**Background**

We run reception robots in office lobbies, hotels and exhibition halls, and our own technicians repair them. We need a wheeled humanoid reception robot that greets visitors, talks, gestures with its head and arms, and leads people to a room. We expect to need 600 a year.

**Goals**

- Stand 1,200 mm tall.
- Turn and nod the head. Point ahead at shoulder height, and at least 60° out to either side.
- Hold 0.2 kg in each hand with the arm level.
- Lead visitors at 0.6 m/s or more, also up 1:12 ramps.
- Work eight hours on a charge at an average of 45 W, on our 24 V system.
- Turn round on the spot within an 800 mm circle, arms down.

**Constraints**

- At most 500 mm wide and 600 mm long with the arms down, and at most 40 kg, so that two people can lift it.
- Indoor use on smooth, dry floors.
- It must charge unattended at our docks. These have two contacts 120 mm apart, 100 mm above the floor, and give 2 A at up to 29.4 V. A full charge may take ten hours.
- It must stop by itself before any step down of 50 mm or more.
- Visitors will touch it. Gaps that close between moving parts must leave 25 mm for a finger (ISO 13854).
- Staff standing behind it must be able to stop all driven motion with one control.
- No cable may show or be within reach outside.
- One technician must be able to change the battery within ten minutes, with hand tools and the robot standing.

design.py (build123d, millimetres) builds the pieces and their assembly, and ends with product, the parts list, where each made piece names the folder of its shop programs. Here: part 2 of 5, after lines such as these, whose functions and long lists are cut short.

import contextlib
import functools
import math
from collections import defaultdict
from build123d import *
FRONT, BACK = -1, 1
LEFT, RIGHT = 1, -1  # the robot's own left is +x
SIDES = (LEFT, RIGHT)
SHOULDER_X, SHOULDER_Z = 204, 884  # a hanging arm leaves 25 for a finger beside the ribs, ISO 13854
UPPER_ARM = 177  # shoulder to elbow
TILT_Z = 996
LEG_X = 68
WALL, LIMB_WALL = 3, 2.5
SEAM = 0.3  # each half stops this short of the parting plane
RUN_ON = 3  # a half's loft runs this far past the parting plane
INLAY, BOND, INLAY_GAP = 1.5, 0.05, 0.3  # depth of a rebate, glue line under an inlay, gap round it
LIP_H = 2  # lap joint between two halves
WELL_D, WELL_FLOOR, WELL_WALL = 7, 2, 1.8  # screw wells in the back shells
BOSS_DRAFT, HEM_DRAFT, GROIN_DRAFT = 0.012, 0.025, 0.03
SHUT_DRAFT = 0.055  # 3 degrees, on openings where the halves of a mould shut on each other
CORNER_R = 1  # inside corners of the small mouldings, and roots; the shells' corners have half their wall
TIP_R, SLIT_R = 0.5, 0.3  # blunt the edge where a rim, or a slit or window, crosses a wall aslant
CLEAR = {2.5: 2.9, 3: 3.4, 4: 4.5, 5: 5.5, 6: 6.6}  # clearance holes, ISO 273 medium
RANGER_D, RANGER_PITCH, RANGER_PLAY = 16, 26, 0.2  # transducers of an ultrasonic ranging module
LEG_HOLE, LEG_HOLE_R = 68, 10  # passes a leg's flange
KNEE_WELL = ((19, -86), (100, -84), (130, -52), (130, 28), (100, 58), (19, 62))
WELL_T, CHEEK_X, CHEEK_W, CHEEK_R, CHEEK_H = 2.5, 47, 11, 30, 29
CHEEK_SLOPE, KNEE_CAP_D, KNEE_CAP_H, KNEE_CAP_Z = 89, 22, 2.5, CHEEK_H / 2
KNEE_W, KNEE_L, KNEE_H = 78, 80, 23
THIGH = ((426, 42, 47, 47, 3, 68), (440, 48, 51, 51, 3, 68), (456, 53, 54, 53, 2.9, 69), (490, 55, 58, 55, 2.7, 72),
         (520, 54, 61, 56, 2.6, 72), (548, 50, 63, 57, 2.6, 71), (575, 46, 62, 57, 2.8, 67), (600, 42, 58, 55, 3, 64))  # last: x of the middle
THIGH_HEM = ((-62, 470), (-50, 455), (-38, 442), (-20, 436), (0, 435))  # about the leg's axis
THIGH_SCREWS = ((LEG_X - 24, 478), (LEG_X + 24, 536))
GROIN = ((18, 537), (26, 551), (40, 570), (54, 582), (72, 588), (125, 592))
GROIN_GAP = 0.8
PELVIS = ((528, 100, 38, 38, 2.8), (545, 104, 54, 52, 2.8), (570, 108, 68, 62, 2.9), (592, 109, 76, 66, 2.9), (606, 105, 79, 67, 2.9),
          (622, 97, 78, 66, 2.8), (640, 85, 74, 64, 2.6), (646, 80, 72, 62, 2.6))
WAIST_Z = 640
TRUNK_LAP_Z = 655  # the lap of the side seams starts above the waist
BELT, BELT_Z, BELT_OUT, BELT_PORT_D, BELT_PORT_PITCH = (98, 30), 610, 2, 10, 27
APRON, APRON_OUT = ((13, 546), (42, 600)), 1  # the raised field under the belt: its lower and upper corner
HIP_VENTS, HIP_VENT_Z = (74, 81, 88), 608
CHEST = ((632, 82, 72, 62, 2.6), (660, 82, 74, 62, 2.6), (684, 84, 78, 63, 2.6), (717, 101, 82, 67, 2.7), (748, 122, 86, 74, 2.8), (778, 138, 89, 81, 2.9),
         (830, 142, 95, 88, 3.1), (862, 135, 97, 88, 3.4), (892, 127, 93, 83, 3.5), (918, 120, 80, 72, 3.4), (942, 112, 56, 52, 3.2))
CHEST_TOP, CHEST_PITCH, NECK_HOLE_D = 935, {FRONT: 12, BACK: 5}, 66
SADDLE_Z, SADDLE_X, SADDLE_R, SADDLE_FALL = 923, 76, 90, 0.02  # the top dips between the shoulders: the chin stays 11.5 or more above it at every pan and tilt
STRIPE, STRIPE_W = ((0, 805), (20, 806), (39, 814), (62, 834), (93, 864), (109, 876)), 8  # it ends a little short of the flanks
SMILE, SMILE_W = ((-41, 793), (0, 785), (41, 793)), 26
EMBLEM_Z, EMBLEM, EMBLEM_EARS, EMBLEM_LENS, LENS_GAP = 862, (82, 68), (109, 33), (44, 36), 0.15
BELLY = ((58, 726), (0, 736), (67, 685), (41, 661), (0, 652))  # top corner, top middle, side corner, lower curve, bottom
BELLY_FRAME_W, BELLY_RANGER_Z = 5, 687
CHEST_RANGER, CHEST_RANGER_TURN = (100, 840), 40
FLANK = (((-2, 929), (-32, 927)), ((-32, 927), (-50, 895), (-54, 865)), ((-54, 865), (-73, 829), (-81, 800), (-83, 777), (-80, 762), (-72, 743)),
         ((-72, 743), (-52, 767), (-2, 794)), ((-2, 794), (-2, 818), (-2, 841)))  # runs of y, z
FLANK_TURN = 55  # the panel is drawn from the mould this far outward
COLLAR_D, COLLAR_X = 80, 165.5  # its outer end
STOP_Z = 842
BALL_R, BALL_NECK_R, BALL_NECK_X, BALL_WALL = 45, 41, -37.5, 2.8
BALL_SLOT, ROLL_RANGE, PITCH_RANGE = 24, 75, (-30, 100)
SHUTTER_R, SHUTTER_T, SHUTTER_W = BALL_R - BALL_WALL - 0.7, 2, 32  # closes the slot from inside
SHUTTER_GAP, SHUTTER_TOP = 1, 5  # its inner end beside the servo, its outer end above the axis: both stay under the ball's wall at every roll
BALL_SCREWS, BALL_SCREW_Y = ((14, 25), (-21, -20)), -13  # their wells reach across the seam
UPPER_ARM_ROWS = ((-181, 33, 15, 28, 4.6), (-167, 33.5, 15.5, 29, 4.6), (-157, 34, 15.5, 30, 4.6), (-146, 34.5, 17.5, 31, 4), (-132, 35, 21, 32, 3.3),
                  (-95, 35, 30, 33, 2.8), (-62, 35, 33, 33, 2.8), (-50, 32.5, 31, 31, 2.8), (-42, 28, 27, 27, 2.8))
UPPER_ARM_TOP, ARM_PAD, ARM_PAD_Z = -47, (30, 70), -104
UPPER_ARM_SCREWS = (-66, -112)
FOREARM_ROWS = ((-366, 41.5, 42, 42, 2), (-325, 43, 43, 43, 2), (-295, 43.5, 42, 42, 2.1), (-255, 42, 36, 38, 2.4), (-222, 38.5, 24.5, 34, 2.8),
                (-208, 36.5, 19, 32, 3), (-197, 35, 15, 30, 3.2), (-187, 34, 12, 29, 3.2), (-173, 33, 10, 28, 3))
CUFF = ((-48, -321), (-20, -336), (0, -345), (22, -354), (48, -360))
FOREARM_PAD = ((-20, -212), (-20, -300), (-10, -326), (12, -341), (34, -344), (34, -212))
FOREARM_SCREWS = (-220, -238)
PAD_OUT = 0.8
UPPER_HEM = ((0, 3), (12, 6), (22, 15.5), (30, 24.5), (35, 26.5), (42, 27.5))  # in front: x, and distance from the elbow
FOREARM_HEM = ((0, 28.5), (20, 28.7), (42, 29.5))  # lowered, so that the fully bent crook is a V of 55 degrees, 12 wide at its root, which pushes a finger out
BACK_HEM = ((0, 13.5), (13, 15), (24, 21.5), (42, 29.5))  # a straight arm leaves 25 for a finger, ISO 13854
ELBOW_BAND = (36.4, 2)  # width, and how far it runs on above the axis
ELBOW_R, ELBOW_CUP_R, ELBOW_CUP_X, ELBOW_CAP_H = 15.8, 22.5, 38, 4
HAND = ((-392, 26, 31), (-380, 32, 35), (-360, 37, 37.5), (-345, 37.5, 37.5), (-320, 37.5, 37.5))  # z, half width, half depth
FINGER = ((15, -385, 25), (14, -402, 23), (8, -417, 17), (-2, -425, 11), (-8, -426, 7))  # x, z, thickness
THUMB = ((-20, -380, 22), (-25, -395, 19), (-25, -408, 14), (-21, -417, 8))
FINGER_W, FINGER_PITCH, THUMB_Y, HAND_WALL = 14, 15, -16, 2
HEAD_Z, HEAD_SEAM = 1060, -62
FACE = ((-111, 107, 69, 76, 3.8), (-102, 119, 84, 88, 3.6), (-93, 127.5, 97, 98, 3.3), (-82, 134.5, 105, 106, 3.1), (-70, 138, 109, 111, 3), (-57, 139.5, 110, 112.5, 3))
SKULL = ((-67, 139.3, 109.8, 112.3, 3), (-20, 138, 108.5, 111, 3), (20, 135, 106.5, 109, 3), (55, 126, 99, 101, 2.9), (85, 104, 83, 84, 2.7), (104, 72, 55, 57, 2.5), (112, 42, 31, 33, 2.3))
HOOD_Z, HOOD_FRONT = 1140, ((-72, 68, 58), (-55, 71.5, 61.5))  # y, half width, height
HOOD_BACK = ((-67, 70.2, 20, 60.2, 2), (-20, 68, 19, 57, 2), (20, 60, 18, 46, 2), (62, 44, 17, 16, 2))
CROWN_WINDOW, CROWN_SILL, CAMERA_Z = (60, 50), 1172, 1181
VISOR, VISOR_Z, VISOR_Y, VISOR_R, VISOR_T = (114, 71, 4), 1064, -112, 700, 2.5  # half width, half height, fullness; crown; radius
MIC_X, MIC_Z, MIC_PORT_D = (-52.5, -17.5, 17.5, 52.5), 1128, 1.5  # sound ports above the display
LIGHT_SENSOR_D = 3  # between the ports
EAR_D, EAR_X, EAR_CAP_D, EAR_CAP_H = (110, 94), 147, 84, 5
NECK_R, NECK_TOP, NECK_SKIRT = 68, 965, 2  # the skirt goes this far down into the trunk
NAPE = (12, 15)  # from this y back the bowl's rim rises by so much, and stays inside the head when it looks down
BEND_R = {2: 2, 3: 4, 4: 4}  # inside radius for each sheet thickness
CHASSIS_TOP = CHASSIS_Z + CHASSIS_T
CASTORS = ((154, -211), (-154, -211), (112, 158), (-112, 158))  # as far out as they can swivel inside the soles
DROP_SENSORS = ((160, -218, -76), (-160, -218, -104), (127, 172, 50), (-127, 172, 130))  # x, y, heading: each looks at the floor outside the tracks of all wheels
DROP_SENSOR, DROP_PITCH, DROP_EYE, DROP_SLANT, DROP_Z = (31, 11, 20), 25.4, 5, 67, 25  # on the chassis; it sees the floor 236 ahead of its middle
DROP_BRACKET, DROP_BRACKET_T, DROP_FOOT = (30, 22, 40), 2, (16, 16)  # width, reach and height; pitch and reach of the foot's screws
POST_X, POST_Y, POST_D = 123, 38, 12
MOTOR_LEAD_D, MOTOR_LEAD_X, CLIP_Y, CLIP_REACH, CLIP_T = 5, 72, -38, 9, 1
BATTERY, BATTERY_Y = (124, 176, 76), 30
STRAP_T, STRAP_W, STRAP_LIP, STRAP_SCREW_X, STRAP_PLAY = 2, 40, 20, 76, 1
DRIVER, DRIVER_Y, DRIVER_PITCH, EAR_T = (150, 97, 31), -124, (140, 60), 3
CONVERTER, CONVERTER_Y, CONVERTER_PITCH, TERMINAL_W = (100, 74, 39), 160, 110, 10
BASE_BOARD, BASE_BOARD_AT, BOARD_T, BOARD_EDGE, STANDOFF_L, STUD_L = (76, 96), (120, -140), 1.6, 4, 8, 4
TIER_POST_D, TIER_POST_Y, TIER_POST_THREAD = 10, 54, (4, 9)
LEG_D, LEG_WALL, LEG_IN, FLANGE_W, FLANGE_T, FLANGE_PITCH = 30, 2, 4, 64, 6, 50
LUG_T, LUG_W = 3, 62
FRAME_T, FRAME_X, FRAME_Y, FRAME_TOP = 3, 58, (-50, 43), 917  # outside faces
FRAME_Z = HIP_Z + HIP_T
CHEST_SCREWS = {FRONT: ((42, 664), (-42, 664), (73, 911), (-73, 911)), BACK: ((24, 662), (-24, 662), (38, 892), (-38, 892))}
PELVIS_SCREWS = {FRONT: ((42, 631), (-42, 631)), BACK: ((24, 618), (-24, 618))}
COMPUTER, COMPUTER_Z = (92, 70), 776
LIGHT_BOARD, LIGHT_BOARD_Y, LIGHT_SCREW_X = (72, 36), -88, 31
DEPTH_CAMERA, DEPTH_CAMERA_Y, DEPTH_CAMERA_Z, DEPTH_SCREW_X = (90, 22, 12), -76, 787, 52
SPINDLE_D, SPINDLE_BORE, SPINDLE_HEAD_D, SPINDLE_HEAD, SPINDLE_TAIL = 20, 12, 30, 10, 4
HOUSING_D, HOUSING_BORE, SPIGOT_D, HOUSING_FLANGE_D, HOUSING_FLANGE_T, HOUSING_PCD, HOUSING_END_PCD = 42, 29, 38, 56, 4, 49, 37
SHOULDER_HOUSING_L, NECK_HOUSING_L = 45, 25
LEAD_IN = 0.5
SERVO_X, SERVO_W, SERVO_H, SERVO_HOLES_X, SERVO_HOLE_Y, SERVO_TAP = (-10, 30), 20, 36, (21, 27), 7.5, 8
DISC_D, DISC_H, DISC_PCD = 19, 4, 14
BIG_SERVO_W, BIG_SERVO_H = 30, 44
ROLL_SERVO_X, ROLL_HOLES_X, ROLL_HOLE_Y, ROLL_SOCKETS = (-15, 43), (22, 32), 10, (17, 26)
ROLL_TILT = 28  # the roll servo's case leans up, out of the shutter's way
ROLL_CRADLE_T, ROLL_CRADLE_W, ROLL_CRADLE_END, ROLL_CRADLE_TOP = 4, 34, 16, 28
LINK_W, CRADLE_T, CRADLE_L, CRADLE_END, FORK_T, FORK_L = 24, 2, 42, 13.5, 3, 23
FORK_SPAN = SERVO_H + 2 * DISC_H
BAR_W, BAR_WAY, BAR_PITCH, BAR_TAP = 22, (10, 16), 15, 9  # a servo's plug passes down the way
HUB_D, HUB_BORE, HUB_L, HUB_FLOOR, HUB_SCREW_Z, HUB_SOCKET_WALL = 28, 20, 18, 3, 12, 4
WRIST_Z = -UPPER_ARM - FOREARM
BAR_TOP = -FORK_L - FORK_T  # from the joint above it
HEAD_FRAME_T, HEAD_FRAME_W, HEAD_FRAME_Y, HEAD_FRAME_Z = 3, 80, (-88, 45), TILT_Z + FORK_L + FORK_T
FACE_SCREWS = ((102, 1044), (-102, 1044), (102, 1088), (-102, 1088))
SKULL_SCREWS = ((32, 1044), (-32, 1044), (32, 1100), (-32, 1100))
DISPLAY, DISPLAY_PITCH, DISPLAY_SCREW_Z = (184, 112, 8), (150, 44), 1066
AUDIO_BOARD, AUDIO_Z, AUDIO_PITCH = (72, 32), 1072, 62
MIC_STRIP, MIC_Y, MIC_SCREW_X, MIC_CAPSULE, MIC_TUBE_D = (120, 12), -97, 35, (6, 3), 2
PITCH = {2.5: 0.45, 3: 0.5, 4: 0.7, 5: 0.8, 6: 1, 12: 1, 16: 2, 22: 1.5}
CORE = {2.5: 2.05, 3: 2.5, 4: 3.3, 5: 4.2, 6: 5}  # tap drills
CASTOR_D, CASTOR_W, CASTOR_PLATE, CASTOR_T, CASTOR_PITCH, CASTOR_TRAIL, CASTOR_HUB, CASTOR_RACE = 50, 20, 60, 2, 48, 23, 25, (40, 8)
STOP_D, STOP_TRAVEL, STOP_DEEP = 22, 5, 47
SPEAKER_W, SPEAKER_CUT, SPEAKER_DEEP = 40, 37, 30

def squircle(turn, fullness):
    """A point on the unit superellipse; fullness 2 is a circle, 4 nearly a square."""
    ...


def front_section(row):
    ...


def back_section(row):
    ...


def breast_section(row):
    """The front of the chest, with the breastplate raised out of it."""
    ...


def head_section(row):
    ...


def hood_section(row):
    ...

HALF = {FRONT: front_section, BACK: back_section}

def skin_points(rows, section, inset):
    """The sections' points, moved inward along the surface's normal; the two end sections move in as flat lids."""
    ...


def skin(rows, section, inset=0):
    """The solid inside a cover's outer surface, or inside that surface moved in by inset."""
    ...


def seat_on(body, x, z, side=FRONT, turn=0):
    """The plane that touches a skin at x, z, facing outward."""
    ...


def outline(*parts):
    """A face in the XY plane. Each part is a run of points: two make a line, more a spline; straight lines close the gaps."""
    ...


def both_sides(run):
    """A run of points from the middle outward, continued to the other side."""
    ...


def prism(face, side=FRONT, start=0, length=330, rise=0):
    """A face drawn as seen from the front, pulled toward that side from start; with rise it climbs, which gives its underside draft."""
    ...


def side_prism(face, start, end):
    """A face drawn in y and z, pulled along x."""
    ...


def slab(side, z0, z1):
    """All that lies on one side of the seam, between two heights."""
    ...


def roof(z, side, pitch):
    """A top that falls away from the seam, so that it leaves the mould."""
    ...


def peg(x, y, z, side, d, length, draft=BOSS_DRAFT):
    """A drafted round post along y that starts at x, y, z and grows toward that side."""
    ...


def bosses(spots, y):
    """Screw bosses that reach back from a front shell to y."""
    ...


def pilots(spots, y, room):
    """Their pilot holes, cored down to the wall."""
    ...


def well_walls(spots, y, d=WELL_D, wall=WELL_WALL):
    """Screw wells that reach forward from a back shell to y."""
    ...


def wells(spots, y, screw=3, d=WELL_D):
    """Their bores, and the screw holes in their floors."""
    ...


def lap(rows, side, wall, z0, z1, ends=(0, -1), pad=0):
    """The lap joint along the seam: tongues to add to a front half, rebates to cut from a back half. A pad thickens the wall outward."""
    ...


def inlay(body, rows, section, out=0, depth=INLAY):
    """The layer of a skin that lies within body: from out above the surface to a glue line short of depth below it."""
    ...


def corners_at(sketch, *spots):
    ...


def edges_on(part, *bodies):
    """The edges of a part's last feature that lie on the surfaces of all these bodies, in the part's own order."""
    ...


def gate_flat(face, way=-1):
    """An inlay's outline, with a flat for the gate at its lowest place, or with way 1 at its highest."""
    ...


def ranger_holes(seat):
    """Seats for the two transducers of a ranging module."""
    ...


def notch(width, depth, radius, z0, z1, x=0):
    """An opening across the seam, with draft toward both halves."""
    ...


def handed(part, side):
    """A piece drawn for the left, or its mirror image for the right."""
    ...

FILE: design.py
# ======================================================================== Legs and trunk

def cheek(x, wall=0):
    """An arch at one end of a knee, or with wall the hollow under it."""
    with BuildPart() as arch:
        with BuildSketch(Plane.YZ):
            with Locations((0, CHEEK_H - CHEEK_R)):
                Circle(CHEEK_R - wall)
        extrude(amount=CHEEK_W, both=True)
        with BuildSketch(Plane.XZ):
            with Locations((0, -1 if wall else 1)):
                Trapezoid(CHEEK_W - 2 * wall, CHEEK_H + 2, CHEEK_SLOPE, align=(Align.CENTER, Align.MIN))
        extrude(amount=CHEEK_R + 1, both=True, mode=Mode.INTERSECT)
        if wall:
            fillet(arch.edges().filter_by(GeomType.ELLIPSE), CORNER_R)
    return Pos(x, 0, 0) * arch.part


@functools.cache
def knee_well():
    with BuildPart() as well:
        with BuildSketch() as plan:
            Polygon(*[(x - LEG_X, y) for x, y in KNEE_WELL], align=None)
            fillet(plan.vertices().filter_by(lambda v: v.X > 0), 30)
            fillet(plan.vertices().group_by(Axis.X)[0], 4)
            with Locations((-CHEEK_X, 0)):
                RectangleRounded(CHEEK_W + 3, 2 * CHEEK_R + 4, 3)
            RectangleRounded(LEG_HOLE, LEG_HOLE, LEG_HOLE_R, mode=Mode.SUBTRACT)
            with Locations((0, TIER_POST_Y), (0, -TIER_POST_Y)):
                Circle(CLEAR[4] / 2, mode=Mode.SUBTRACT)
        extrude(amount=WELL_T)
        add([cheek(side * CHEEK_X) for side in SIDES])
        fillet(well.edges(Select.NEW), CORNER_R)
        add([cheek(side * CHEEK_X, WELL_T) for side in SIDES], mode=Mode.SUBTRACT)
    return well.part


def make_knee_well(side):
    """The black saddle on the pedestal that a knee stands in."""
    return handed(knee_well(), side)


def make_knee():
    """A plated collar that looks like a hinge barrel."""
    with BuildPart() as knee:
        with BuildSketch():
            RectangleRounded(KNEE_W, KNEE_L, LEG_HOLE_R + 4)
        extrude(amount=KNEE_H, taper=1)
        chamfer(knee.edges().group_by(Axis.Z)[-1], 1.5)
        with BuildSketch():
            with GridLocations(KNEE_W - 26, KNEE_L - 1, 2, 2):
                Circle(3)  # a rib at each end of the barrel
        extrude(amount=KNEE_H - 6, taper=1)
        with BuildSketch():
            RectangleRounded(KNEE_W - 2 * LIMB_WALL, KNEE_L - 2 * LIMB_WALL, LEG_HOLE_R + 1.5)
        extrude(amount=KNEE_H - LIMB_WALL, taper=1, mode=Mode.SUBTRACT)
        with BuildSketch():
            RectangleRounded(LEG_HOLE, LEG_HOLE, LEG_HOLE_R)
        extrude(amount=KNEE_H, mode=Mode.SUBTRACT)
    return knee.part


def make_knee_cap():
    """A low dome on each cheek of a knee, like the end of a hinge pin."""
    r, rim = KNEE_CAP_D / 2, KNEE_CAP_H - 1
    with BuildPart() as cap:
        with BuildSketch(Plane.XZ):
            with BuildLine():
                Polyline((0, KNEE_CAP_H), (0, 0), (r, 0), (r - 0.2, rim))
                TangentArc((0, KNEE_CAP_H), (r - 0.2, rim), tangent=(1, 0))
            make_face()
        revolve(axis=Axis.Z)
    return cap.part


def briefs(lift=0):
    """The pelvis as seen from the front; its lower edge is lifted square to itself."""
    run = []
    for k, (x, z) in enumerate(GROIN):
        (x0, z0), (x1, z1) = GROIN[max(k - 1, 0)], GROIN[min(k + 1, len(GROIN) - 1)]
        along = math.hypot(x1 - x0, z1 - z0)
        run.append((x - lift * (z1 - z0) / along, z + lift * (x1 - x0) / along) if k else (x - lift / 2, z + lift))
    return outline(run, ((run[-1][0], 700), (-run[-1][0], 700)), [(-x, z) for x, z in run[::-1]])


@functools.cache
def thigh(side):
    inside, lug = skin(THIGH, HALF[side], LIMB_WALL), -LEG_D / 2
    hem = [(LEG_X + x, z) for x, z in both_sides([(-x, z) for x, z in THIGH_HEM[::-1]])]
    hem = [(hem[0][0] - 8, hem[0][1] + 14), *hem, (hem[-1][0] + 8, hem[-1][1] + 14)]
    with BuildPart() as room:
        add(inside)
        add(bosses(THIGH_SCREWS, lug - LUG_T) if side == FRONT else well_walls(THIGH_SCREWS, lug), mode=Mode.SUBTRACT)
    with BuildPart() as between_rims:
        add(prism(outline(hem, ((hem[-1][0], 598), (hem[0][0], 598))), side, SEAM, rise=-HEM_DRAFT))
        add(groin(side, -GROIN_GAP), mode=Mode.SUBTRACT)
    with BuildPart() as shell:
        add(skin(THIGH, HALF[side]))
        add(between_rims.part, mode=Mode.INTERSECT)
        add(room.part, mode=Mode.SUBTRACT)
        fillet([edge for edge in edges_on(shell, between_rims.part, inside) if side * (edge @ 0.5).Y > 2 * SEAM], TIP_R)
        if side == FRONT:
            add(pilots(THIGH_SCREWS, lug - LUG_T, inside), mode=Mode.SUBTRACT)
            add(lap(THIGH, side, LIMB_WALL, 468, 528))
        else:
            add([peg(x, lug, z, BACK, WELL_D + 2 * WELL_WALL, 1 - lug) for x, z in THIGH_SCREWS])
            add(wells(THIGH_SCREWS, lug) + lap(THIGH, side, LIMB_WALL, 467, 529), mode=Mode.SUBTRACT)
    return shell.part


def make_thigh(side, hand):
    return handed(thigh(side), hand)


@functools.cache
def groin(side, lift):
    """The room above the pelvis's lower edge, which climbs away from the seam for draft."""
    return prism(briefs(lift), side, -10, 110, GROIN_DRAFT).moved(Pos(0, 0, -10 * GROIN_DRAFT))


def hip_openings():
    return [notch(FLANGE_W + 4, FLANGE_W + 6, 12, 545, FRAME_Z + 1, side * LEG_X) for side in SIDES]


def make_pelvis(side):
    inside = skin(PELVIS, HALF[side], WALL)
    with BuildPart() as room:
        add(inside)
        add(groin(side, WALL), mode=Mode.INTERSECT)
        fillet([edge for edge in edges_on(room, groin(side, WALL)) if side * (edge @ 0.5).Y > 0], WALL / 2)
        add(bosses(PELVIS_SCREWS[side], FRAME_Y[0]) if side == FRONT else well_walls(PELVIS_SCREWS[side], FRAME_Y[1]), mode=Mode.SUBTRACT)
    with BuildPart() as shell:
        add(skin(PELVIS, HALF[side]))
        if side == FRONT:
            add(prism(outline(APRON, [(-x, z) for x, z in APRON[::-1]]), start=30) & skin(PELVIS, front_section, -APRON_OUT))
            with BuildSketch(mode=Mode.PRIVATE) as belt:
                with Locations((0, BELT_Z)):
                    SlotOverall(*BELT)
            add(prism(belt.face(), start=60) & skin(PELVIS, front_section, -BELT_OUT))
        add(prism(briefs(), side, SEAM, 100, GROIN_DRAFT), mode=Mode.INTERSECT)
        split(bisect_by=roof(WAIST_Z - 1.2, side, -0.7), keep=Keep.BOTTOM)
        add(room.part, mode=Mode.SUBTRACT)
        add(hip_openings(), mode=Mode.SUBTRACT)
        fillet([edge for opening in hip_openings() for edge in edges_on(shell, opening, groin(side, WALL))], SLIT_R)
        if side == FRONT:
            with BuildSketch(Plane.XZ.offset(40)):
                for hand in SIDES:
                    with Locations(*[(hand * x, HIP_VENT_Z) for x in HIP_VENTS]):
                        SlotOverall(11, 2.2, rotation=90 + hand * 15)
            extrude(amount=60, mode=Mode.SUBTRACT)
            fillet(edges_on(shell).filter_by(GeomType.LINE, reverse=True), SLIT_R)
            with BuildSketch(Plane.XZ.offset(40)):
                with Locations((0, BELT_Z)), GridLocations(BELT_PORT_PITCH, 0, 3, 1):
                    Circle(BELT_PORT_D / 2)
            extrude(amount=60, mode=Mode.SUBTRACT)
            add(pilots(PELVIS_SCREWS[side], FRAME_Y[0], inside), mode=Mode.SUBTRACT)
            add(lap(PELVIS, side, WALL, 601, WAIST_Z - 3))
        else:
            add(wells(PELVIS_SCREWS[side], FRAME_Y[1]) + lap(PELVIS, side, WALL, 600, WAIST_Z - 2), mode=Mode.SUBTRACT)
    return shell.part


def stripe_face(grow=0):
    """A band of even width along a spline, as a chain of arcs with round ends."""
    middle, r = Edge.make_spline([Vector(p) for p in both_sides(STRIPE)]), STRIPE_W / 2 + grow
    upper, lower = ([middle @ (k / 24) + Vector(0, 0, way * r).cross(middle % (k / 24)) for k in range(25)] for way in (1, -1))
    sides = [Edge.make_three_point_arc(*run[k:k + 3]) for run in (upper, lower) for k in range(0, 24, 2)]
    ends = [Edge.make_three_point_arc(upper[k], middle @ u + middle % u * way * r, lower[k]) for k, u, way in ((0, 0, -1), (-1, 1, 1))]
    face = Face(Wire(sides + ends))
    return face if face.normal_at().Z > 0 else -face


def smile_face(grow=0):
    with BuildSketch() as face:
        SlotArc(Edge.make_three_point_arc(*SMILE), SMILE_W + 2 * grow)
    return face.face()


def emblem_face(grow=0):
    with BuildSketch() as face:
        with Locations((0, EMBLEM_Z)):
            Ellipse(EMBLEM[0] / 2 + grow, EMBLEM[1] / 2 + grow)
            SlotOverall(EMBLEM_EARS[0] + 2 * grow, EMBLEM_EARS[1] + 2 * grow)
    return face.face()


def lens_face(grow=0):
    with BuildSketch() as face:
        with Locations((0, EMBLEM_Z)):
            Ellipse(EMBLEM_LENS[0] / 2 + grow, EMBLEM_LENS[1] / 2 + grow)
    return face.face()


def belly_face(grow=0):
    corner, top, flank, _, bottom = BELLY
    with BuildSketch() as face:
        with BuildLine():
            ThreePointArc((-corner[0], corner[1]), top, corner)
            Line(corner, flank)
            ThreePointArc(flank, bottom, (-flank[0], flank[1]))
            Line((-flank[0], flank[1]), (-corner[0], corner[1]))
        make_face()
        fillet(face.vertices(), 12)
        if grow:
            offset(amount=grow)
    return face.face()


def chest_seats():
    return [seat_on(skin(CHEST, breast_section), side * CHEST_RANGER[0], CHEST_RANGER[1], turn=side * CHEST_RANGER_TURN).offset(-1.5) for side in SIDES]


def belly_seat():
    return Plane(seat_on(skin(CHEST, breast_section), 0, BELLY_RANGER_Z).origin + Vector(0, 2, 0), (1, 0, 0), (0, -1, 0))


def trunk_openings():
    """The holes for the shoulder collars and the neck."""
    return [Solid.make_cylinder(COLLAR_D / 2 + 1.5, 90, Plane((side * 100, 0, SHOULDER_Z), z_dir=(side, 0, 0))) for side in SIDES] + [
        Solid.make_cylinder(NECK_HOLE_D / 2, 60, Plane.XY.offset(SADDLE_Z - 2 * WALL))]


def saddle(side, inset=0):
    """All that lies above the hollow between the shoulders; it falls away from the seam for draft."""
    with BuildSketch() as hollow:
        with Locations((0, SADDLE_Z + SADDLE_R + 2 * RUN_ON * SADDLE_FALL)):
            SlotCenterToCenter(2 * SADDLE_X, 2 * (SADDLE_R + inset))
    return prism(hollow.face(), side, -2 * RUN_ON, 120, -SADDLE_FALL)


def trunk_room(side, inside):
    """The hollow of a half of the trunk, rounded under its top."""
    with BuildPart() as room:
        add(inside)
        split(bisect_by=roof(CHEST_TOP - WALL, side, CHEST_PITCH[side]), keep=Keep.BOTTOM)
        add(saddle(side, LIMB_WALL), mode=Mode.SUBTRACT)
        fillet(room.faces().sort_by(SortBy.AREA)[-1].edges().filter_by_position(Axis.Z, SHOULDER_Z, CHEST_TOP), WALL / 2)
    return room.part


def light_screws():
    return [(side * LIGHT_SCREW_X, EMBLEM_Z) for side in SIDES]


def depth_screws():
    return [(side * DEPTH_SCREW_X, DEPTH_CAMERA_Z - 14) for side in SIDES]


def make_chest(drilled=True):
    """The front of the trunk. The seats of its two side rangers are drilled after moulding."""
    inside = skin(CHEST, breast_section, WALL)
    posts = ((CHEST_SCREWS[FRONT], FRAME_Y[0]), (light_screws(), LIGHT_BOARD_Y - BOARD_T), (depth_screws(), DEPTH_CAMERA_Y))
    with BuildPart() as room:
        add(trunk_room(FRONT, inside))
        add([boss for spots, y in posts for boss in bosses(spots, y)], mode=Mode.SUBTRACT)
    with BuildPart() as rebates:
        add([prism(face, start=30, length=90) for face in (stripe_face(), smile_face(), emblem_face(), belly_face())])
        add(skin(CHEST, breast_section, INLAY), mode=Mode.SUBTRACT)
    with BuildPart() as shell:
        add(skin(CHEST, breast_section))
        add(slab(FRONT, WAIST_Z + SEAM, CHEST_TOP + 2), mode=Mode.INTERSECT)
        split(bisect_by=roof(CHEST_TOP, FRONT, CHEST_PITCH[FRONT]), keep=Keep.BOTTOM)
        add(saddle(FRONT), mode=Mode.SUBTRACT)
        add(rebates.part, mode=Mode.SUBTRACT)
        add(room.part, mode=Mode.SUBTRACT)
        holes = trunk_openings() + [prism(smile_face(-4), start=82), prism(lens_face(), start=82)] + ranger_holes(belly_seat())
        holes += [hole for spots, y in posts for hole in pilots(spots, y, inside)]
        holes += [hole for seat in chest_seats() for hole in ranger_holes(seat) if drilled]
        add(holes, mode=Mode.SUBTRACT)
        add(lap(CHEST, FRONT, WALL, TRUNK_LAP_Z + 1, SHOULDER_Z - COLLAR_D / 2 - 8))
    return shell.part


def stop_y():
    """The flat pad for the stop button."""
    return math.ceil(seat_on(skin(CHEST, back_section), 0, STOP_Z, BACK).origin.Y + 0.3)


def make_back():
    """The back of the trunk, with the stop button's pad and the vents."""
    inside = skin(CHEST, back_section, WALL)
    with BuildPart() as room:
        add(trunk_room(BACK, inside))
        add(well_walls(CHEST_SCREWS[BACK], FRAME_Y[1]), mode=Mode.SUBTRACT)
        fillet(edges_on(room, inside), CORNER_R)
    with BuildPart() as shell:
        add(skin(CHEST, back_section))
        add(slab(BACK, WAIST_Z + SEAM, CHEST_TOP + 2), mode=Mode.INTERSECT)
        split(bisect_by=roof(CHEST_TOP, BACK, CHEST_PITCH[BACK]), keep=Keep.BOTTOM)
        add(saddle(BACK), mode=Mode.SUBTRACT)
        add(peg(0, stop_y(), STOP_Z, FRONT, 52, WALL, 0))
        add(room.part, mode=Mode.SUBTRACT)
        with BuildSketch(Plane.XZ.offset(-FRAME_Y[1])):
            with Locations((0, STOP_Z)):
                Circle(STOP_D / 2 + 0.15)
            with Locations((0, COMPUTER_Z)), GridLocations(56, 8, 2, 5):
                SlotOverall(44, 3)
        extrude(amount=-60, mode=Mode.SUBTRACT)
        holes = trunk_openings() + wells(CHEST_SCREWS[BACK], FRAME_Y[1]) + lap(CHEST, BACK, WALL, TRUNK_LAP_Z, SHOULDER_Z - COLLAR_D / 2 - 7)
        add(holes, mode=Mode.SUBTRACT)
        add(peg(0, stop_y() - WALL, STOP_Z, FRONT, 36, 6, 0), mode=Mode.SUBTRACT)  # flat for the button's nut
    return shell.part


def chest_inlay(face, out=0):
    return inlay(prism(face, start=30, length=90), CHEST, breast_section, out)


def make_chest_stripe():
    with BuildPart() as stripe:
        add(chest_inlay(gate_flat(stripe_face(-INLAY_GAP))))
    return stripe.part


def make_chest_window():
    """Black, but clear to infrared: the depth camera looks through it."""
    with BuildPart() as window:
        add(chest_inlay(gate_flat(smile_face(-INLAY_GAP))))
    return window.part


def make_emblem_bezel():
    with BuildPart() as bezel:
        add(chest_inlay(gate_flat(emblem_face(-INLAY_GAP)) - lens_face(), INLAY))
    return bezel.part


def make_emblem_lens():
    with BuildPart() as lens:
        add(chest_inlay(gate_flat(lens_face(-LENS_GAP)), INLAY))
    return lens.part


def make_belly_frame():
    with BuildPart() as frame:
        add(chest_inlay(gate_flat(belly_face(-INLAY_GAP), 1) - belly_face(-BELLY_FRAME_W)))
    return frame.part


def make_belly_panel():
    with BuildSketch() as face:
        add(gate_flat(belly_face(-BELLY_FRAME_W - INLAY_GAP)))
        with Locations((0, BELLY_RANGER_Z)):
            SlotOverall(RANGER_PITCH + RANGER_D + 3, RANGER_D + 3, mode=Mode.SUBTRACT)
    with BuildPart() as panel:
        add(chest_inlay(face.face()))
    return panel.part


def flank_place(side):
    """From a flank panel's own frame, in which it leaves its mould along -y, to the robot's."""
    return Rot(0, 0, side * FLANK_TURN)


@functools.cache
def flank():
    chest, (seam, low) = skin(CHEST, breast_section), FLANK[-1][-1]
    radius, start = math.hypot(seam, SHOULDER_Z - low), math.atan2(-seam, SHOULDER_Z - low)
    notch = [(-radius * math.sin(turn), SHOULDER_Z - radius * math.cos(turn)) for turn in (start + (math.pi - 2 * start) * k / 8 for k in range(1, 9))]

    def seen(y, z):
        point = max((hit for hit, _ in chest.find_intersection_points(Axis((0, y, z), (1, 0, 0)))), key=lambda hit: hit.X)
        return round(point.rotate(Axis.Z, -FLANK_TURN).X, 3), z

    edge = outline(*[[seen(*point) for point in run] for run in (*FLANK, [(seam, low), *notch])])
    with BuildPart() as panel:
        add(inlay(flank_place(LEFT) * prism(edge, start=40, length=120), CHEST, breast_section, INLAY, 0))
    return flank_place(LEFT).inverse() * panel.part


def make_flank(side):
    """The black panel round the front of a shoulder and down the ribs."""
    with BuildPart() as panel:
        add(flank())
    return handed(panel.part, side)


def make_shoulder_collar():
    """Along z from the end of the shoulder housing; it is screwed to that end."""
    r, high = COLLAR_D / 2, COLLAR_X - FRAME_X - SHOULDER_HOUSING_L
    with BuildPart() as collar:
        with BuildSketch(Plane.XZ) as profile:
            heel, corner = (r + 0.4, 0), (r - 2.4, 2)
            Polygon((SPINDLE_HEAD_D / 2 + 0.8, 0), heel, (r - 0.2, high), (r - 1.8, high), corner, (SPINDLE_HEAD_D / 2 + 0.8, 2), align=None)
            fillet(corners_at(profile, corner), CORNER_R)
            fillet(corners_at(profile, heel), 3 * CORNER_R)
        revolve(axis=Axis.Z)
        with PolarLocations(HOUSING_END_PCD / 2, 2):
            Hole(CLEAR[2.5] / 2)
    return collar.part


# ======================================================================== Arms

def ball_body(inset=0):
    r, neck = BALL_R - inset, BALL_NECK_R - inset
    with BuildPart() as body:
        with BuildSketch():
            with BuildLine():
                dome = CenterArc((0, 0), r, 0, 90)
                run = TangentArc(dome @ 1, (BALL_NECK_X, neck), tangent=(-1, 0))
                end = [(BALL_NECK_X - 10, neck), (BALL_NECK_X - 10, 0)] if inset else [(BALL_NECK_X, 0)]  # the hollow runs out through the neck
                Polyline(run @ 1, *end, (r, 0))
            make_face()
        revolve(axis=Axis.X)
    return body.part

def ball_slot():
    """The way of the upper arm's bar through the ball as the arm rolls outward."""
    with BuildPart() as slot:
        with BuildSketch(Plane.XZ):
            for angle in (0, ROLL_RANGE):
                with Locations(Rot(0, 0, angle)):
                    Rectangle(BALL_SLOT * (1 + SHUT_DRAFT), 2 * BALL_R, align=(Align.CENTER, Align.MAX))
            Polygon((0, 0), (0, -2 * BALL_R), (2 * BALL_R, -2 * BALL_R), (2 * BALL_R, -BALL_R), align=None)
        extrude(amount=BALL_SLOT / 2, both=True, taper=math.degrees(SHUT_DRAFT))
    return slot.part


def leaning(x, y):
    """A point of the roll servo's case, in its cradle's frame: x inward, y up."""
    point = Vector(x, y).rotate(Axis.Z, ROLL_TILT)
    return point.X, point.Y


def big_holes():
    return [(x, side * ROLL_HOLE_Y) for x in ROLL_HOLES_X for side in SIDES]


def ball_cradle_screws():
    return [(-x, z) for x, z in (leaning(*spot) for spot in big_holes()[:2])]


def ball_seat():
    """Where the back half lies on the roll servo's cradle."""
    return BIG_SERVO_H / 2 + ROLL_CRADLE_T + BOND


def seam_lap(outer, inner, side, y=0):
    """A lap joint between two faces that are drawn as seen from the front: a tongue for a front half, or its rebate for a back half."""
    return prism(outer - inner, BACK, y - 2 * SEAM, LIP_H + (2 if side == FRONT else 4) * SEAM)


def ball_lap(side):
    """Over the top of the ball."""
    insets = (BALL_WALL / 2, BALL_WALL - 0.05) if side == FRONT else (BALL_WALL / 2 - 0.1, BALL_WALL + 1)
    faces = [Plane.XZ.to_local_coords(section(ball_body(inset), Plane.XZ, mode=Mode.PRIVATE).face()) for inset in insets]
    return seam_lap(*faces, side) & Solid.make_box(2 * BALL_R, 20, BALL_R, Plane((BALL_NECK_X + 1.5 - side / 2, -10, 6 - side / 2)))


@functools.cache
def ball(side):
    inside = ball_body(BALL_WALL)
    with BuildPart() as room:
        add(inside)
        add(bosses(BALL_SCREWS, BALL_SCREW_Y) if side == FRONT else well_walls(ball_cradle_screws(), ball_seat()), mode=Mode.SUBTRACT)
    with BuildPart() as shell:
        add(ball_body())
        add(slab(side, -2 * BALL_R, 2 * BALL_R), mode=Mode.INTERSECT)
        add([room.part, ball_slot()], mode=Mode.SUBTRACT)
        if side == FRONT:
            add(pilots(BALL_SCREWS, BALL_SCREW_Y, inside), mode=Mode.SUBTRACT)
            add(ball_lap(side))
        else:
            add([wall & ball_body(BALL_WALL / 2) for wall in well_walls(BALL_SCREWS, BALL_SCREW_Y)])
            add(wells(BALL_SCREWS, BALL_SCREW_Y) + wells(ball_cradle_screws(), ball_seat()) + [ball_lap(side)], mode=Mode.SUBTRACT)
    return shell.part


def make_ball(side, hand):
    return handed(ball(side), hand)


def make_shutter():
    """Turns with the upper arm inside the ball, and keeps its slot shut on both sides of the bar over the whole roll."""
    way, inner, far = BAR_W + 0.2, SHUTTER_R - SHUTTER_T, 2 * SHUTTER_R
    beside_servo = [(-x, z) for x, z in (leaning(along, -BIG_SERVO_W / 2 - SHUTTER_GAP) for along in (0, far))]
    with BuildPart() as hollow:
        with BuildSketch(Plane.XZ):
            with BuildLine():
                arc = CenterArc((0, 0), inner, -90, 90)
                Polyline(arc @ 1, (inner + far * BOSS_DRAFT, far), (0, far), arc @ 0)  # above the axis it opens, so that the core comes out
            make_face()
        revolve(axis=Axis.Z)
        with BuildSketch(Plane.XY.offset(-SHUTTER_R)):  # the sleeve round the bar
            RectangleRounded(way + 2 * SHUTTER_T, way + 2 * SHUTTER_T, SHUTTER_T)
        extrude(amount=SHUTTER_R + BAR_TOP - 0.1, taper=0.6, mode=Mode.SUBTRACT)
        fillet(hollow.edges(Select.NEW).filter_by_position(Axis.Z, -SHUTTER_R, BAR_TOP - 2 * SHUTTER_T), CORNER_R)
    with BuildPart() as shutter:
        Sphere(SHUTTER_R)
        add(hollow.part, mode=Mode.SUBTRACT)
        with BuildSketch(Plane.YZ):
            Trapezoid(SHUTTER_W + 1.6, far + 2, 89)
        extrude(amount=far, both=True, mode=Mode.INTERSECT)
        with BuildSketch(Plane.XZ):
            Polygon(*beside_servo[::-1], (0, SHUTTER_TOP), (far, SHUTTER_TOP), (far, far), (-far, far), align=None)
        extrude(amount=SHUTTER_W, both=True, mode=Mode.SUBTRACT)
        with BuildSketch(Plane.XY.offset(-SHUTTER_R)):
            Rectangle(way, way)
        extrude(amount=SHUTTER_R, taper=-0.6, mode=Mode.SUBTRACT)
    return shutter.part


def bar_screws(heights):
    return [(side * BAR_PITCH / 2, z) for side, z in zip(SIDES, heights)]


def elbow_hem(side, way):
    """The end of an arm shell at the elbow, as seen from the front; way is 1 above the elbow and -1 below."""
    hem = BACK_HEM if side == BACK else UPPER_HEM if way > 0 else FOREARM_HEM
    return both_sides([(x, way * d - UPPER_ARM) for x, d in hem])


def bar_opening():
    return notch(BAR_W + 1, BAR_W + 1, 1.5, UPPER_ARM_TOP - 6, UPPER_ARM_TOP + 30)


def make_upper_arm(side):
    rows, screws, hem = UPPER_ARM_ROWS, bar_screws(UPPER_ARM_SCREWS), elbow_hem(side, 1)
    inside = skin(rows, HALF[side], LIMB_WALL)
    with BuildPart() as room:
        add(inside)
        split(bisect_by=roof(UPPER_ARM_TOP - LIMB_WALL, side, 2), keep=Keep.BOTTOM)
        fillet(room.faces().sort_by(Axis.Z)[-1].edges().sort_by(SortBy.LENGTH)[-1], LIMB_WALL / 2)
        add(bosses(screws, -BAR_W / 2) if side == FRONT else well_walls(screws, BAR_W / 2), mode=Mode.SUBTRACT)
        fillet(edges_on(room, inside), CORNER_R)
    with BuildSketch() as pad:
        with Locations((0, ARM_PAD_Z)):
            SlotOverall(ARM_PAD[1], ARM_PAD[0], rotation=90)
    with BuildPart() as shell:
        add(skin(rows, HALF[side]))
        add(side_prism(pad.face(), -50, 50) & skin(rows, HALF[side], -PAD_OUT))
        add(prism(outline(hem, ((hem[-1][0], 0), (hem[0][0], 0))), side, SEAM, rise=-HEM_DRAFT), mode=Mode.INTERSECT)
        split(bisect_by=roof(UPPER_ARM_TOP, side, 2), keep=Keep.BOTTOM)
        add(room.part, mode=Mode.SUBTRACT)
        if side == FRONT:
            add([bar_opening()] + pilots(screws, -BAR_W / 2, inside), mode=Mode.SUBTRACT)
            add(lap(UPPER_ARM_ROWS, side, LIMB_WALL, -135, -76, pad=PAD_OUT))
        else:
            add([bar_opening()] + wells(screws, BAR_W / 2) + lap(UPPER_ARM_ROWS, side, LIMB_WALL, -136, -75, pad=PAD_OUT), mode=Mode.SUBTRACT)
    return shell.part


def forearm_rows(side):
    return FOREARM_ROWS[:-1] if side == FRONT else FOREARM_ROWS


@functools.cache
def forearm(side):
    rows, screws, hem = forearm_rows(side), bar_screws(FOREARM_SCREWS), elbow_hem(side, -1)
    inside = skin(rows, HALF[side], LIMB_WALL)
    with BuildPart() as room:
        add(inside)
        add(bosses(screws, -BAR_W / 2) if side == FRONT else well_walls(screws, BAR_W / 2), mode=Mode.SUBTRACT)
    with BuildPart() as shell:
        add(skin(rows, HALF[side]))
        if side == FRONT:
            add(prism(outline(FOREARM_PAD[:2], FOREARM_PAD[1:5], FOREARM_PAD[5:]), start=5) & skin(rows, front_section, -PAD_OUT))
        add(prism(outline(CUFF, ((CUFF[-1][0], 0), (CUFF[0][0], 0))), side, SEAM, rise=-HEM_DRAFT), mode=Mode.INTERSECT)
        add(prism(outline(hem, ((hem[-1][0], 0), (hem[0][0], 0))), side, -RUN_ON, rise=HEM_DRAFT), mode=Mode.SUBTRACT)
        add(room.part, mode=Mode.SUBTRACT)
        if side == FRONT:
            add(pilots(screws, -BAR_W / 2, inside), mode=Mode.SUBTRACT)
            add(lap(FOREARM_ROWS, side, LIMB_WALL, -318, -214))
        else:
            add(wells(screws, BAR_W / 2) + lap(FOREARM_ROWS, side, LIMB_WALL, -319, -213), mode=Mode.SUBTRACT)
    return shell.part


def make_forearm(side, hand):
    return handed(forearm(side), hand)


def make_elbow_band():
    """A trough over the end of the elbow servo, about the elbow's axis; two ribs sit on the servo's case."""
    width, top = ELBOW_BAND
    with BuildPart() as rib:
        with BuildSketch(Plane.YZ):
            Circle(ELBOW_R - 1)
            with Locations((0, 0)):
                Rectangle(2 * ELBOW_R, ELBOW_R, align=(Align.CENTER, Align.MIN), mode=Mode.SUBTRACT)
            with Locations((0, SERVO_X[0] - BOND)):
                RectangleRounded(SERVO_W + 2 * BOND, 30, 3, align=(Align.CENTER, Align.MIN), mode=Mode.SUBTRACT)
        extrude(amount=1, both=True)
        with BuildSketch(Plane.XZ):
            Trapezoid(1.7, ELBOW_R, 89.2, align=(Align.CENTER, Align.MAX))
        extrude(amount=ELBOW_R, both=True, mode=Mode.INTERSECT)
    with BuildPart() as band:
        for radius, mode in ((ELBOW_R, Mode.ADD), (ELBOW_R - 2, Mode.SUBTRACT)):
            with BuildSketch(Plane.YZ):
                Circle(radius)
                Polygon((-radius, 0), (radius, 0), (radius + 0.15, top), (-radius - 0.15, top), align=None)
                with Locations((0, top)):
                    Rectangle(4 * radius, radius, align=(Align.CENTER, Align.MIN), mode=Mode.SUBTRACT)
            extrude(amount=width / 2, both=True, mode=mode)
        with BuildSketch(Plane.XZ):
            with Locations((0, -ELBOW_R - 1)):
                Trapezoid(width, 2 * ELBOW_R, 89, align=(Align.CENTER, Align.MIN))
        extrude(amount=2 * ELBOW_R, both=True, mode=Mode.INTERSECT)
        add([Pos(side * SERVO_H / 4, 0, 0) * rib.part for side in SIDES])
    return band.part


def make_elbow_cup():
    """Along z from the fork's outer face."""
    depth = ELBOW_CUP_X - FORK_SPAN / 2 - FORK_T
    with BuildPart() as cup:
        with BuildSketch(Plane.XZ) as profile:
            inside = (ELBOW_CUP_R - 2.2, depth - 3.5), (ELBOW_R + 0.3, 2)
            Polygon((10, 0), (ELBOW_R + 1.5, 0), (ELBOW_CUP_R - 0.2, depth - 4), (ELBOW_CUP_R, depth), (ELBOW_CUP_R - 2, depth), *inside, (10, 2), align=None)
            fillet(corners_at(profile, *inside), CORNER_R)
        revolve(axis=Axis.Z)
    return cup.part


def make_elbow_cap():
    """Along z from the cup's rim; it is stuck on with double-sided tape, and peels off to reach the elbow's screws."""
    r = ELBOW_CUP_R - 2.2
    with BuildPart() as cap:
        with BuildSketch(Plane.XZ):
            with BuildLine():
                Polyline((0, ELBOW_CAP_H), (0, ELBOW_CAP_H - 2), (r - 5, ELBOW_CAP_H - 2.6), (r - 1.5, 0), (r - 1.5, -2), (r, -2), (r, 0), (r + 1, 0), (r + 1, 1))
                TangentArc((0, ELBOW_CAP_H), (r + 1, 1), tangent=(1, 0))
            make_face()
        revolve(axis=Axis.Z)
    return cap.part


def digit(joints, y, width):
    """A finger or thumb, lofted through rounded sections that stand square to its middle line."""
    sections = []
    for k, (x, z, thick) in enumerate(joints):
        (x0, z0, _), (x1, z1, _) = joints[max(k - 1, 0)], joints[min(k + 1, len(joints) - 1)]
        across = width * min(1, 0.45 + thick / 30)
        ring = [Vector(across / 2 * u, thick / 2 * v) for u, v in (squircle(j * math.pi / 6, 3) for j in range(12))]
        sections.append(Plane((x, y, z), (0, 1, 0), (x1 - x0, 0, z1 - z0)) * Wire([Edge.make_spline(ring, periodic=True, parameters=list(range(13)))]))
    return Solid.make_loft(sections)


@functools.cache
def hand():
    (eaves, narrow, _), _, (rim, half, _) = HAND[-3:]
    socket, floor, ridge = HUB_D / 2 + HUB_SOCKET_WALL, WRIST_Z - HUB_L - 0.1, HAND[0][0] + 2
    with BuildPart() as room:
        with BuildSketch(Plane.XZ):  # the palm is hollow under a cone, which prints without support
            Polygon((socket, rim), (socket, floor), (0, floor), (0, ridge), (narrow - HAND_WALL, eaves), (half - HAND_WALL, rim), align=None)
        revolve(axis=Axis.Z)
        with Locations((0, 0, floor)):
            for turn in (45, -45):  # ribs from the hub's socket to the wall
                Box(4 * HUB_D, HAND_WALL, rim - floor, rotation=(0, 0, turn), align=(Align.CENTER, Align.CENTER, Align.MIN), mode=Mode.SUBTRACT)
    with BuildPart() as palm:
        for z, half, deep in HAND:
            with BuildSketch(Plane.XY.offset(z)):
                Ellipse(half, deep)
        loft(ruled=True)
        fillet(palm.edges().group_by(Axis.Z)[0], 6)
        add([digit(FINGER, (k - 1.5) * FINGER_PITCH, FINGER_W) for k in range(4)] + [digit(THUMB, THUMB_Y, FINGER_W + 4)])
        add(room.part, mode=Mode.SUBTRACT)
        with Locations((0, 0, WRIST_Z)):
            Cylinder(HUB_D / 2 + 0.15, 2 * HUB_L + 1, mode=Mode.SUBTRACT)  # socket for the wrist hub
        with Locations(*[Plane((0, side * half, WRIST_Z - HUB_SCREW_Z), z_dir=(0, side, 0)) for side in (FRONT, BACK)]):
            CounterBoreHole(CLEAR[3] / 2, 3.5, half - socket + 0.4, half)
    return palm.part


def make_hand(side):
    """Fixed, curled fingers and a thumb on a round wrist that turns inside the cuff."""
    return handed(hand(), side)


# ======================================================================== Head

def visor_ball(inset=0):
    """The sphere that the visor lies on, as far as the face needs it."""
    r = VISOR_R - inset
    with BuildPart() as cap:
        with BuildSketch(Plane.XY.offset(VISOR_Z)):
            with BuildLine():
                arc = CenterArc((0, VISOR_Y + VISOR_R), r, -90, 16)
                Polyline(arc @ 1, ((arc @ 1).X, 0), (0, 0), arc @ 0)
            make_face()
        revolve(axis=Axis((0, 0, VISOR_Z), (0, 1, 0)))
    return cap.part


def visor_face(grow=0):
    half, high, fullness = VISOR
    points = [Vector((half + grow) * u, VISOR_Z + (high + grow) * v) for u, v in (squircle(math.pi * (k / 16 - 0.5), fullness) for k in range(32))]
    return Face(Wire([Edge.make_spline(points, periodic=True, parameters=list(range(33)))]))


def crown_face(grow=0):
    with BuildSketch() as face:
        with Locations((0, HOOD_Z)):
            Ellipse(CROWN_WINDOW[0] + grow, CROWN_WINDOW[1] + grow)
        with Locations((0, CROWN_SILL - grow)):
            Rectangle(200, 200, align=(Align.CENTER, Align.MAX), mode=Mode.SUBTRACT)
        fillet(face.vertices(), 1.5 + grow)
    return face.face()


def head_slab(side):
    return Pos(0, HEAD_SEAM, 0) * slab(side, 900, 1250)


def hood_front(inset=0):
    with BuildPart() as hood:
        for y, half, high in HOOD_FRONT:
            with BuildSketch(Plane.XZ.offset(-y - inset)):
                with Locations((0, HOOD_Z)):
                    Ellipse(half - inset, high - inset)
        loft(ruled=True)
    return hood.part


def head_ring(inset):
    """The face's section at the seam, as seen from the front."""
    rings = skin_points(FACE, head_section, inset)
    near, far = next(pair for pair in zip(rings, rings[1:]) if pair[1][0].Y > HEAD_SEAM)
    points = [a + (b - a) * ((HEAD_SEAM - a.Y) / (b.Y - a.Y)) for a, b in zip(near, far)]
    ring = Face(Wire([Edge.make_spline([Vector(p.X, p.Z) for p in points], periodic=True, parameters=list(range(len(points) + 1)))]))
    return ring if ring.normal_at().Z > 0 else -ring


def head_lap(side):
    """Round each side of the head, from the neck to the hood."""
    insets = (WALL / 2, WALL - 0.3) if side == FRONT else (WALL / 2 - 0.15, WALL + 1)
    middle = Solid.make_box(2 * NECK_R + 22 - side, 20, 400, Plane((side / 2 - NECK_R - 11, HEAD_SEAM - 10, HEAD_Z - 200)))
    return (seam_lap(*map(head_ring, insets), side, HEAD_SEAM) - middle).solids()


def mic_screws():
    return [(side * MIC_SCREW_X, MIC_Z) for side in SIDES]


def brow_ports(sound_d):
    """For the microphones and the light sensor."""
    return [peg(x, MIC_Y, MIC_Z, FRONT, d, 20, 0) for x, d in (*((x, sound_d) for x in MIC_X), (0, LIGHT_SENSOR_D))]


def make_face_shell():
    """The front of the head, with the visor's rebate, a tube to each microphone, and the front of the camera hood."""
    floor = visor_ball(VISOR_T + LIMB_WALL)
    with BuildPart() as room:
        add(skin(FACE, head_section, WALL))
        add(floor, mode=Mode.INTERSECT)
        add(bosses(FACE_SCREWS, HEAD_FRAME_Y[0]) + bosses(mic_screws(), MIC_Y) + bosses([(x, MIC_Z) for x in MIC_X], MIC_Y - MIC_CAPSULE[1]), mode=Mode.SUBTRACT)
    with BuildPart() as shell:
        add(skin(FACE, head_section))
        add(visor_ball(), mode=Mode.INTERSECT)
        add(hood_front())
        add(head_slab(FRONT), mode=Mode.INTERSECT)
        add(prism(visor_face(), start=90) - visor_ball(VISOR_T), mode=Mode.SUBTRACT)
        add(room.part, mode=Mode.SUBTRACT)
        add(hood_front(WALL), mode=Mode.SUBTRACT)
        with BuildSketch(Plane.XZ.offset(90)):
            with Locations((0, VISOR_Z)):
                RectangleRounded(DISPLAY[0] - 10, DISPLAY[1] - 10, 6)
        extrude(amount=30, mode=Mode.SUBTRACT)
        add([prism(crown_face(), start=-HOOD_FRONT[0][0] - INLAY, length=4)] + pilots(FACE_SCREWS, HEAD_FRAME_Y[0], floor), mode=Mode.SUBTRACT)
        add([peg(0, HEAD_SEAM, CAMERA_Z, FRONT, 8.1, 12, 0)] + brow_ports(MIC_TUBE_D) + pilots(mic_screws(), MIC_Y, floor), mode=Mode.SUBTRACT)
        add(head_lap(FRONT))
    return shell.part


def neck_opening():
    """Room for the neck bowl, open toward the face so that the shell can go on from behind."""
    with BuildPart() as opening:
        with BuildSketch(Plane.XY.offset(TILT_Z)):
            with BuildLine():
                arc = CenterArc((0, 0), NECK_R + 2, 0, 90)
                Polyline(arc @ 1, (0, -100), (NECK_R + 2 + 100 * SHUT_DRAFT, -100), arc @ 0)
            make_face()
        revolve(axis=Axis((0, 0, TILT_Z), (0, 1, 0)))
    return opening.part


def speaker_hole(side):
    return Solid.make_cone(SPEAKER_CUT / 2 + 0.5, SPEAKER_CUT / 2 + 2, 60, Plane((side * 128, 0, HEAD_Z), z_dir=(side, 0, 0)))


def make_skull():
    """The back of the head, with the camera hood."""
    inside = skin(SKULL, head_section, WALL)
    with BuildPart() as room:
        add(inside)
        add(well_walls(SKULL_SCREWS, HEAD_FRAME_Y[1]), mode=Mode.SUBTRACT)
        fillet(edges_on(room, inside), CORNER_R)
        add(skin(HOOD_BACK, hood_section, WALL))
    with BuildPart() as shell:
        add(skin(SKULL, head_section))
        add(skin(HOOD_BACK, hood_section))
        fillet(shell.edges(Select.NEW).filter_by(lambda edge: (edge @ 0.5).Y > HEAD_SEAM), 2 * CORNER_R)
        add(head_slab(BACK), mode=Mode.INTERSECT)
        add(room.part, mode=Mode.SUBTRACT)
        with BuildSketch(Plane.XZ.offset(-90)):  # vents
            with Locations((0, AUDIO_Z)), GridLocations(0, 7, 1, 3):
                SlotOverall(40, 2.5)
        extrude(amount=-30, mode=Mode.SUBTRACT)
        add([neck_opening(), speaker_hole(LEFT), speaker_hole(RIGHT)] + wells(SKULL_SCREWS, HEAD_FRAME_Y[1]), mode=Mode.SUBTRACT)
        add(head_lap(BACK), mode=Mode.SUBTRACT)
    return shell.part


def make_visor():
    """Smoked, over the display, which draws the eyes."""
    with BuildPart() as visor:
        add(prism(gate_flat(visor_face(-INLAY_GAP)), start=90))
        add(visor_ball(), mode=Mode.INTERSECT)
        add(visor_ball(VISOR_T - BOND), mode=Mode.SUBTRACT)
        add(brow_ports(MIC_PORT_D), mode=Mode.SUBTRACT)
    return visor.part


def make_crown_window():
    """Smoked; the camera looks through it."""
    with BuildPart() as window:
        extrude(Pos(0, -CROWN_SILL) * crown_face(-INLAY_GAP), INLAY, dir=(0, 0, 1))
    return window.part


def ear_cone(inset=0):
    foot = 120
    return Solid.make_cone(EAR_D[0] / 2 + 5 - inset, EAR_D[1] / 2 - inset, EAR_X - foot - inset, Plane((foot, 0, HEAD_Z), z_dir=(1, 0, 0)))


@functools.cache
def ear():
    with BuildPart() as room:
        add(ear_cone(LIMB_WALL))
        fillet(room.edges().sort_by(Axis.X)[-1], LIMB_WALL / 2)
    with BuildPart() as ring:
        add(ear_cone())
        add(room.part, mode=Mode.SUBTRACT)
        add(skin(SKULL, head_section, -BOND), mode=Mode.SUBTRACT)
        with Locations(Plane((EAR_X, 0, HEAD_Z), z_dir=(1, 0, 0))):
            Hole(SPEAKER_CUT / 2)
    return ring.part


def make_ear(side):
    """A black ring that follows the head; the speaker's rim lies on its face."""
    return handed(ear(), side)


def make_ear_cap():
    """A dome with sound holes, along z from the ear's face."""
    r = EAR_CAP_D / 2
    with BuildPart() as cap:
        with BuildSketch(Plane.XZ):
            with BuildLine():
                Polyline((0, EAR_CAP_H), (0, EAR_CAP_H - 1.6))
                inner = TangentArc((0, EAR_CAP_H - 1.6), (r - 4, 0), tangent=(1, 0))
                Polyline(inner @ 1, (r, 0), (r, 0.9))
                TangentArc((0, EAR_CAP_H), (r, 0.9), tangent=(1, 0))
            make_face()
        revolve(axis=Axis.Z)
        with PolarLocations(7, 6):
            Hole(1.25)
        with PolarLocations(14, 12):
            Hole(1.25)
    return cap.part


def over_neck_bowl():
    """All that lies above the neck bowl's rim, in its frame. The rim is low at the sides, where the screwdriver passes."""
    rim, far = NECK_TOP - FRAME_TOP - NECK_HOUSING_L, 2 * NECK_R
    return side_prism(outline(((-far, rim), (NAPE[0], rim)), ((far - NAPE[0], rim + 2 * NAPE[1]), (far - NAPE[0], far)), ((-far, far),)), -far, far)


def make_neck_bowl():
    """A bowl about the tilt axis on a short neck, along z from the top of the neck housing, to which it is screwed."""
    floor, sleeve, skirt = FRAME_TOP + NECK_HOUSING_L, HOUSING_D / 2 + 0.3, NECK_HOLE_D / 2 - 0.7
    centre, hem, inner = TILT_Z - floor, SADDLE_Z - NECK_SKIRT - floor, NECK_R - LIMB_WALL

    def at_radius(radius, r):
        return r, centre - math.sqrt(radius ** 2 - r ** 2)

    with BuildPart() as bowl:
        with BuildSketch(Plane.XZ) as profile:
            with BuildLine():
                foot, trough = at_radius(NECK_R, sleeve + 0.3), at_radius(inner, sleeve + 2.3)
                Polyline(trough, (sleeve + 2, 2), (SPINDLE_HEAD_D / 2 + 0.8, 2), (SPINDLE_HEAD_D / 2 + 0.8, 0), (sleeve, 0), foot)
                RadiusArc(foot, at_radius(NECK_R, skirt - 2.2), -NECK_R)
                Polyline(at_radius(NECK_R, skirt - 2.2), (skirt - 1.9, hem), (skirt - 0.3, hem), at_radius(NECK_R, skirt))
                RadiusArc(at_radius(NECK_R, skirt), (NECK_R, centre), -NECK_R)
                Line((NECK_R, centre), (inner, centre))
                RadiusArc((inner, centre), trough, inner)
            make_face()
            fillet(corners_at(profile, trough, at_radius(NECK_R, skirt - 2.2), at_radius(NECK_R, skirt)), CORNER_R)
            fillet(corners_at(profile, (sleeve, 0)), sleeve - HOUSING_D / 2 + LEAD_IN)  # it ends at the housing's chamfer
            fillet(corners_at(profile, foot, (sleeve + 2, 2)), 2 * CORNER_R)
        revolve(axis=Axis.Z)
        add(over_neck_bowl(), mode=Mode.SUBTRACT)
        with PolarLocations(HOUSING_END_PCD / 2, 2, 90):
            Hole(CLEAR[2.5] / 2)
    return bowl.part


# ======================================================================== Features of the metal pieces

ON_BASE = (Align.CENTER, Align.CENTER, Align.MIN)


def grid(across, along, x=0, y=0):
    """The four corners of a hole pattern."""
    return [(x + i * across / 2, y + j * along / 2) for i in SIDES for j in SIDES]


def ring_of(pcd, count=4, start=45):
    return [(pcd / 2 * math.cos(math.radians(start + 360 * k / count)), pcd / 2 * math.sin(math.radians(start + 360 * k / count))) for k in range(count)]


def board_holes(size, x=0, y=0):
    return grid(size[0] - 2 * BOARD_EDGE, size[1] - 2 * BOARD_EDGE, x, y)


def servo_holes():
    return [(x, side * SERVO_HOLE_Y) for x in SERVO_HOLES_X for side in SIDES]


def disc_pins(count=2):
    """Between a disc's screws. A fork takes both dowels; a hub that is centred on the disc takes one."""
    return ring_of(DISC_PCD, count, 90)


def bores(plane, depth, *patterns):
    """Holes that go down from a plane; each pattern is a diameter and its places. Threads are drawn at their major diameter."""
    return [Solid.make_cylinder(d / 2, depth, Plane(plane.from_local_coords(spot), z_dir=-plane.z_dir)) for d, spots in patterns for spot in spots]


def drilled_depth(d, depth):
    return depth + 1.6 * PITCH[d]


def tapped(plane, d, depth, spots=((0, 0),)):
    """Blind threads, each with its tap drill's hole and point below it."""
    r, floor = CORE[d] / 2, -drilled_depth(d, depth)
    hole = Solid.revolve(Plane.XZ * outline(*[(p,) for p in ((0, 0), (0, floor - 0.6 * r), (r, floor), (r, -depth), (d / 2, -depth), (d / 2, 0))]), 360, Axis.Z)
    return [plane.location * Pos(spot) * hole for spot in spots]


def below(z):
    """A plane that faces downward."""
    return Plane((0, 0, z), (1, 0, 0), (0, 0, -1))


def turned(*profile):
    """A round piece from its half section, as radius and z."""
    with BuildPart() as piece:
        with BuildSketch(Plane.XZ):
            add(outline(*[(p,) for p in profile]))
        revolve(axis=Axis.Z)
    return piece.part


def folded(plane, path, t, start, end):
    """Sheet that follows a path of square corners on its middle line, from start to end along the plane's normal."""
    points = [Vector(p) for p in path]
    lefts = [Vector(0, 0, t / 2).cross((b - a).normalized()) for a, b in zip(points, points[1:])]
    shifts = [lefts[0], *(a + b for a, b in zip(lefts, lefts[1:])), lefts[-1]]
    with BuildPart() as sheet:
        with BuildSketch(plane.offset(start)) as section:
            add(outline(*[(p + s,) for p, s in zip(points, shifts)], *[(p - s,) for p, s in zip(points[::-1], shifts[::-1])]))
            for k in range(1, len(points) - 1):
                inward = math.copysign(1, lefts[k - 1].cross(lefts[k]).Z)
                for way, radius in ((inward, BEND_R[t]), (-inward, BEND_R[t] + t)):
                    fillet(section.vertices().sort_by_distance(points[k] + shifts[k] * way)[0], radius)
        extrude(amount=end - start)
    return sheet.part


# ======================================================================== Chassis and wheel suspension

def castor_screws():
    return [spot for x, y in CASTORS for spot in grid(CASTOR_PITCH, CASTOR_PITCH, x, y)]


def drop_places():
    """On the chassis, each with x along its heading."""
    return [Pos(x, y, CHASSIS_TOP) * Rot(0, 0, heading) for x, y, heading in DROP_SENSORS]


def drop_spots(*spots):
    """Places on each drop sensor's bracket, as x and y of the chassis."""
    return [tuple((place * Pos(spot)).position)[:2] for place in drop_places() for spot in spots]


def drop_foot():
    return [(side * DROP_FOOT[0] / 2, DROP_FOOT[1]) for side in SIDES]


def drop_slant():
    """A sensor on its bracket; it looks along its z."""
    return Pos(0, 0, DROP_Z) * Rot(0, 180 - DROP_SLANT, 0)


def drop_beams(side):
    """The front or the rear sensors' middles, each with z along its beam."""
    return [Plane(place * drop_slant()) for place in drop_places() if side * place.position.Y > 0]


def drop_holes():
    return [(side * DROP_PITCH / 2, 0, DROP_EYE) for side in SIDES]


def base_standoffs():
    return [spot for side in SIDES for spot in board_holes(BASE_BOARD, side * BASE_BOARD_AT[0], BASE_BOARD_AT[1])]


def clip_standoffs():
    return [(side * (MOTOR_LEAD_X + CLIP_REACH), CLIP_Y) for side in SIDES]


def strap_screws():
    return [(side * STRAP_SCREW_X, BATTERY_Y) for side in SIDES]


def unit_screws():
    """For the wheel driver and the servo supply."""
    return grid(*DRIVER_PITCH, 0, DRIVER_Y) + [(side * CONVERTER_PITCH / 2, CONVERTER_Y) for side in SIDES]


def guide_posts():
    return grid(2 * POST_X, 2 * POST_Y)
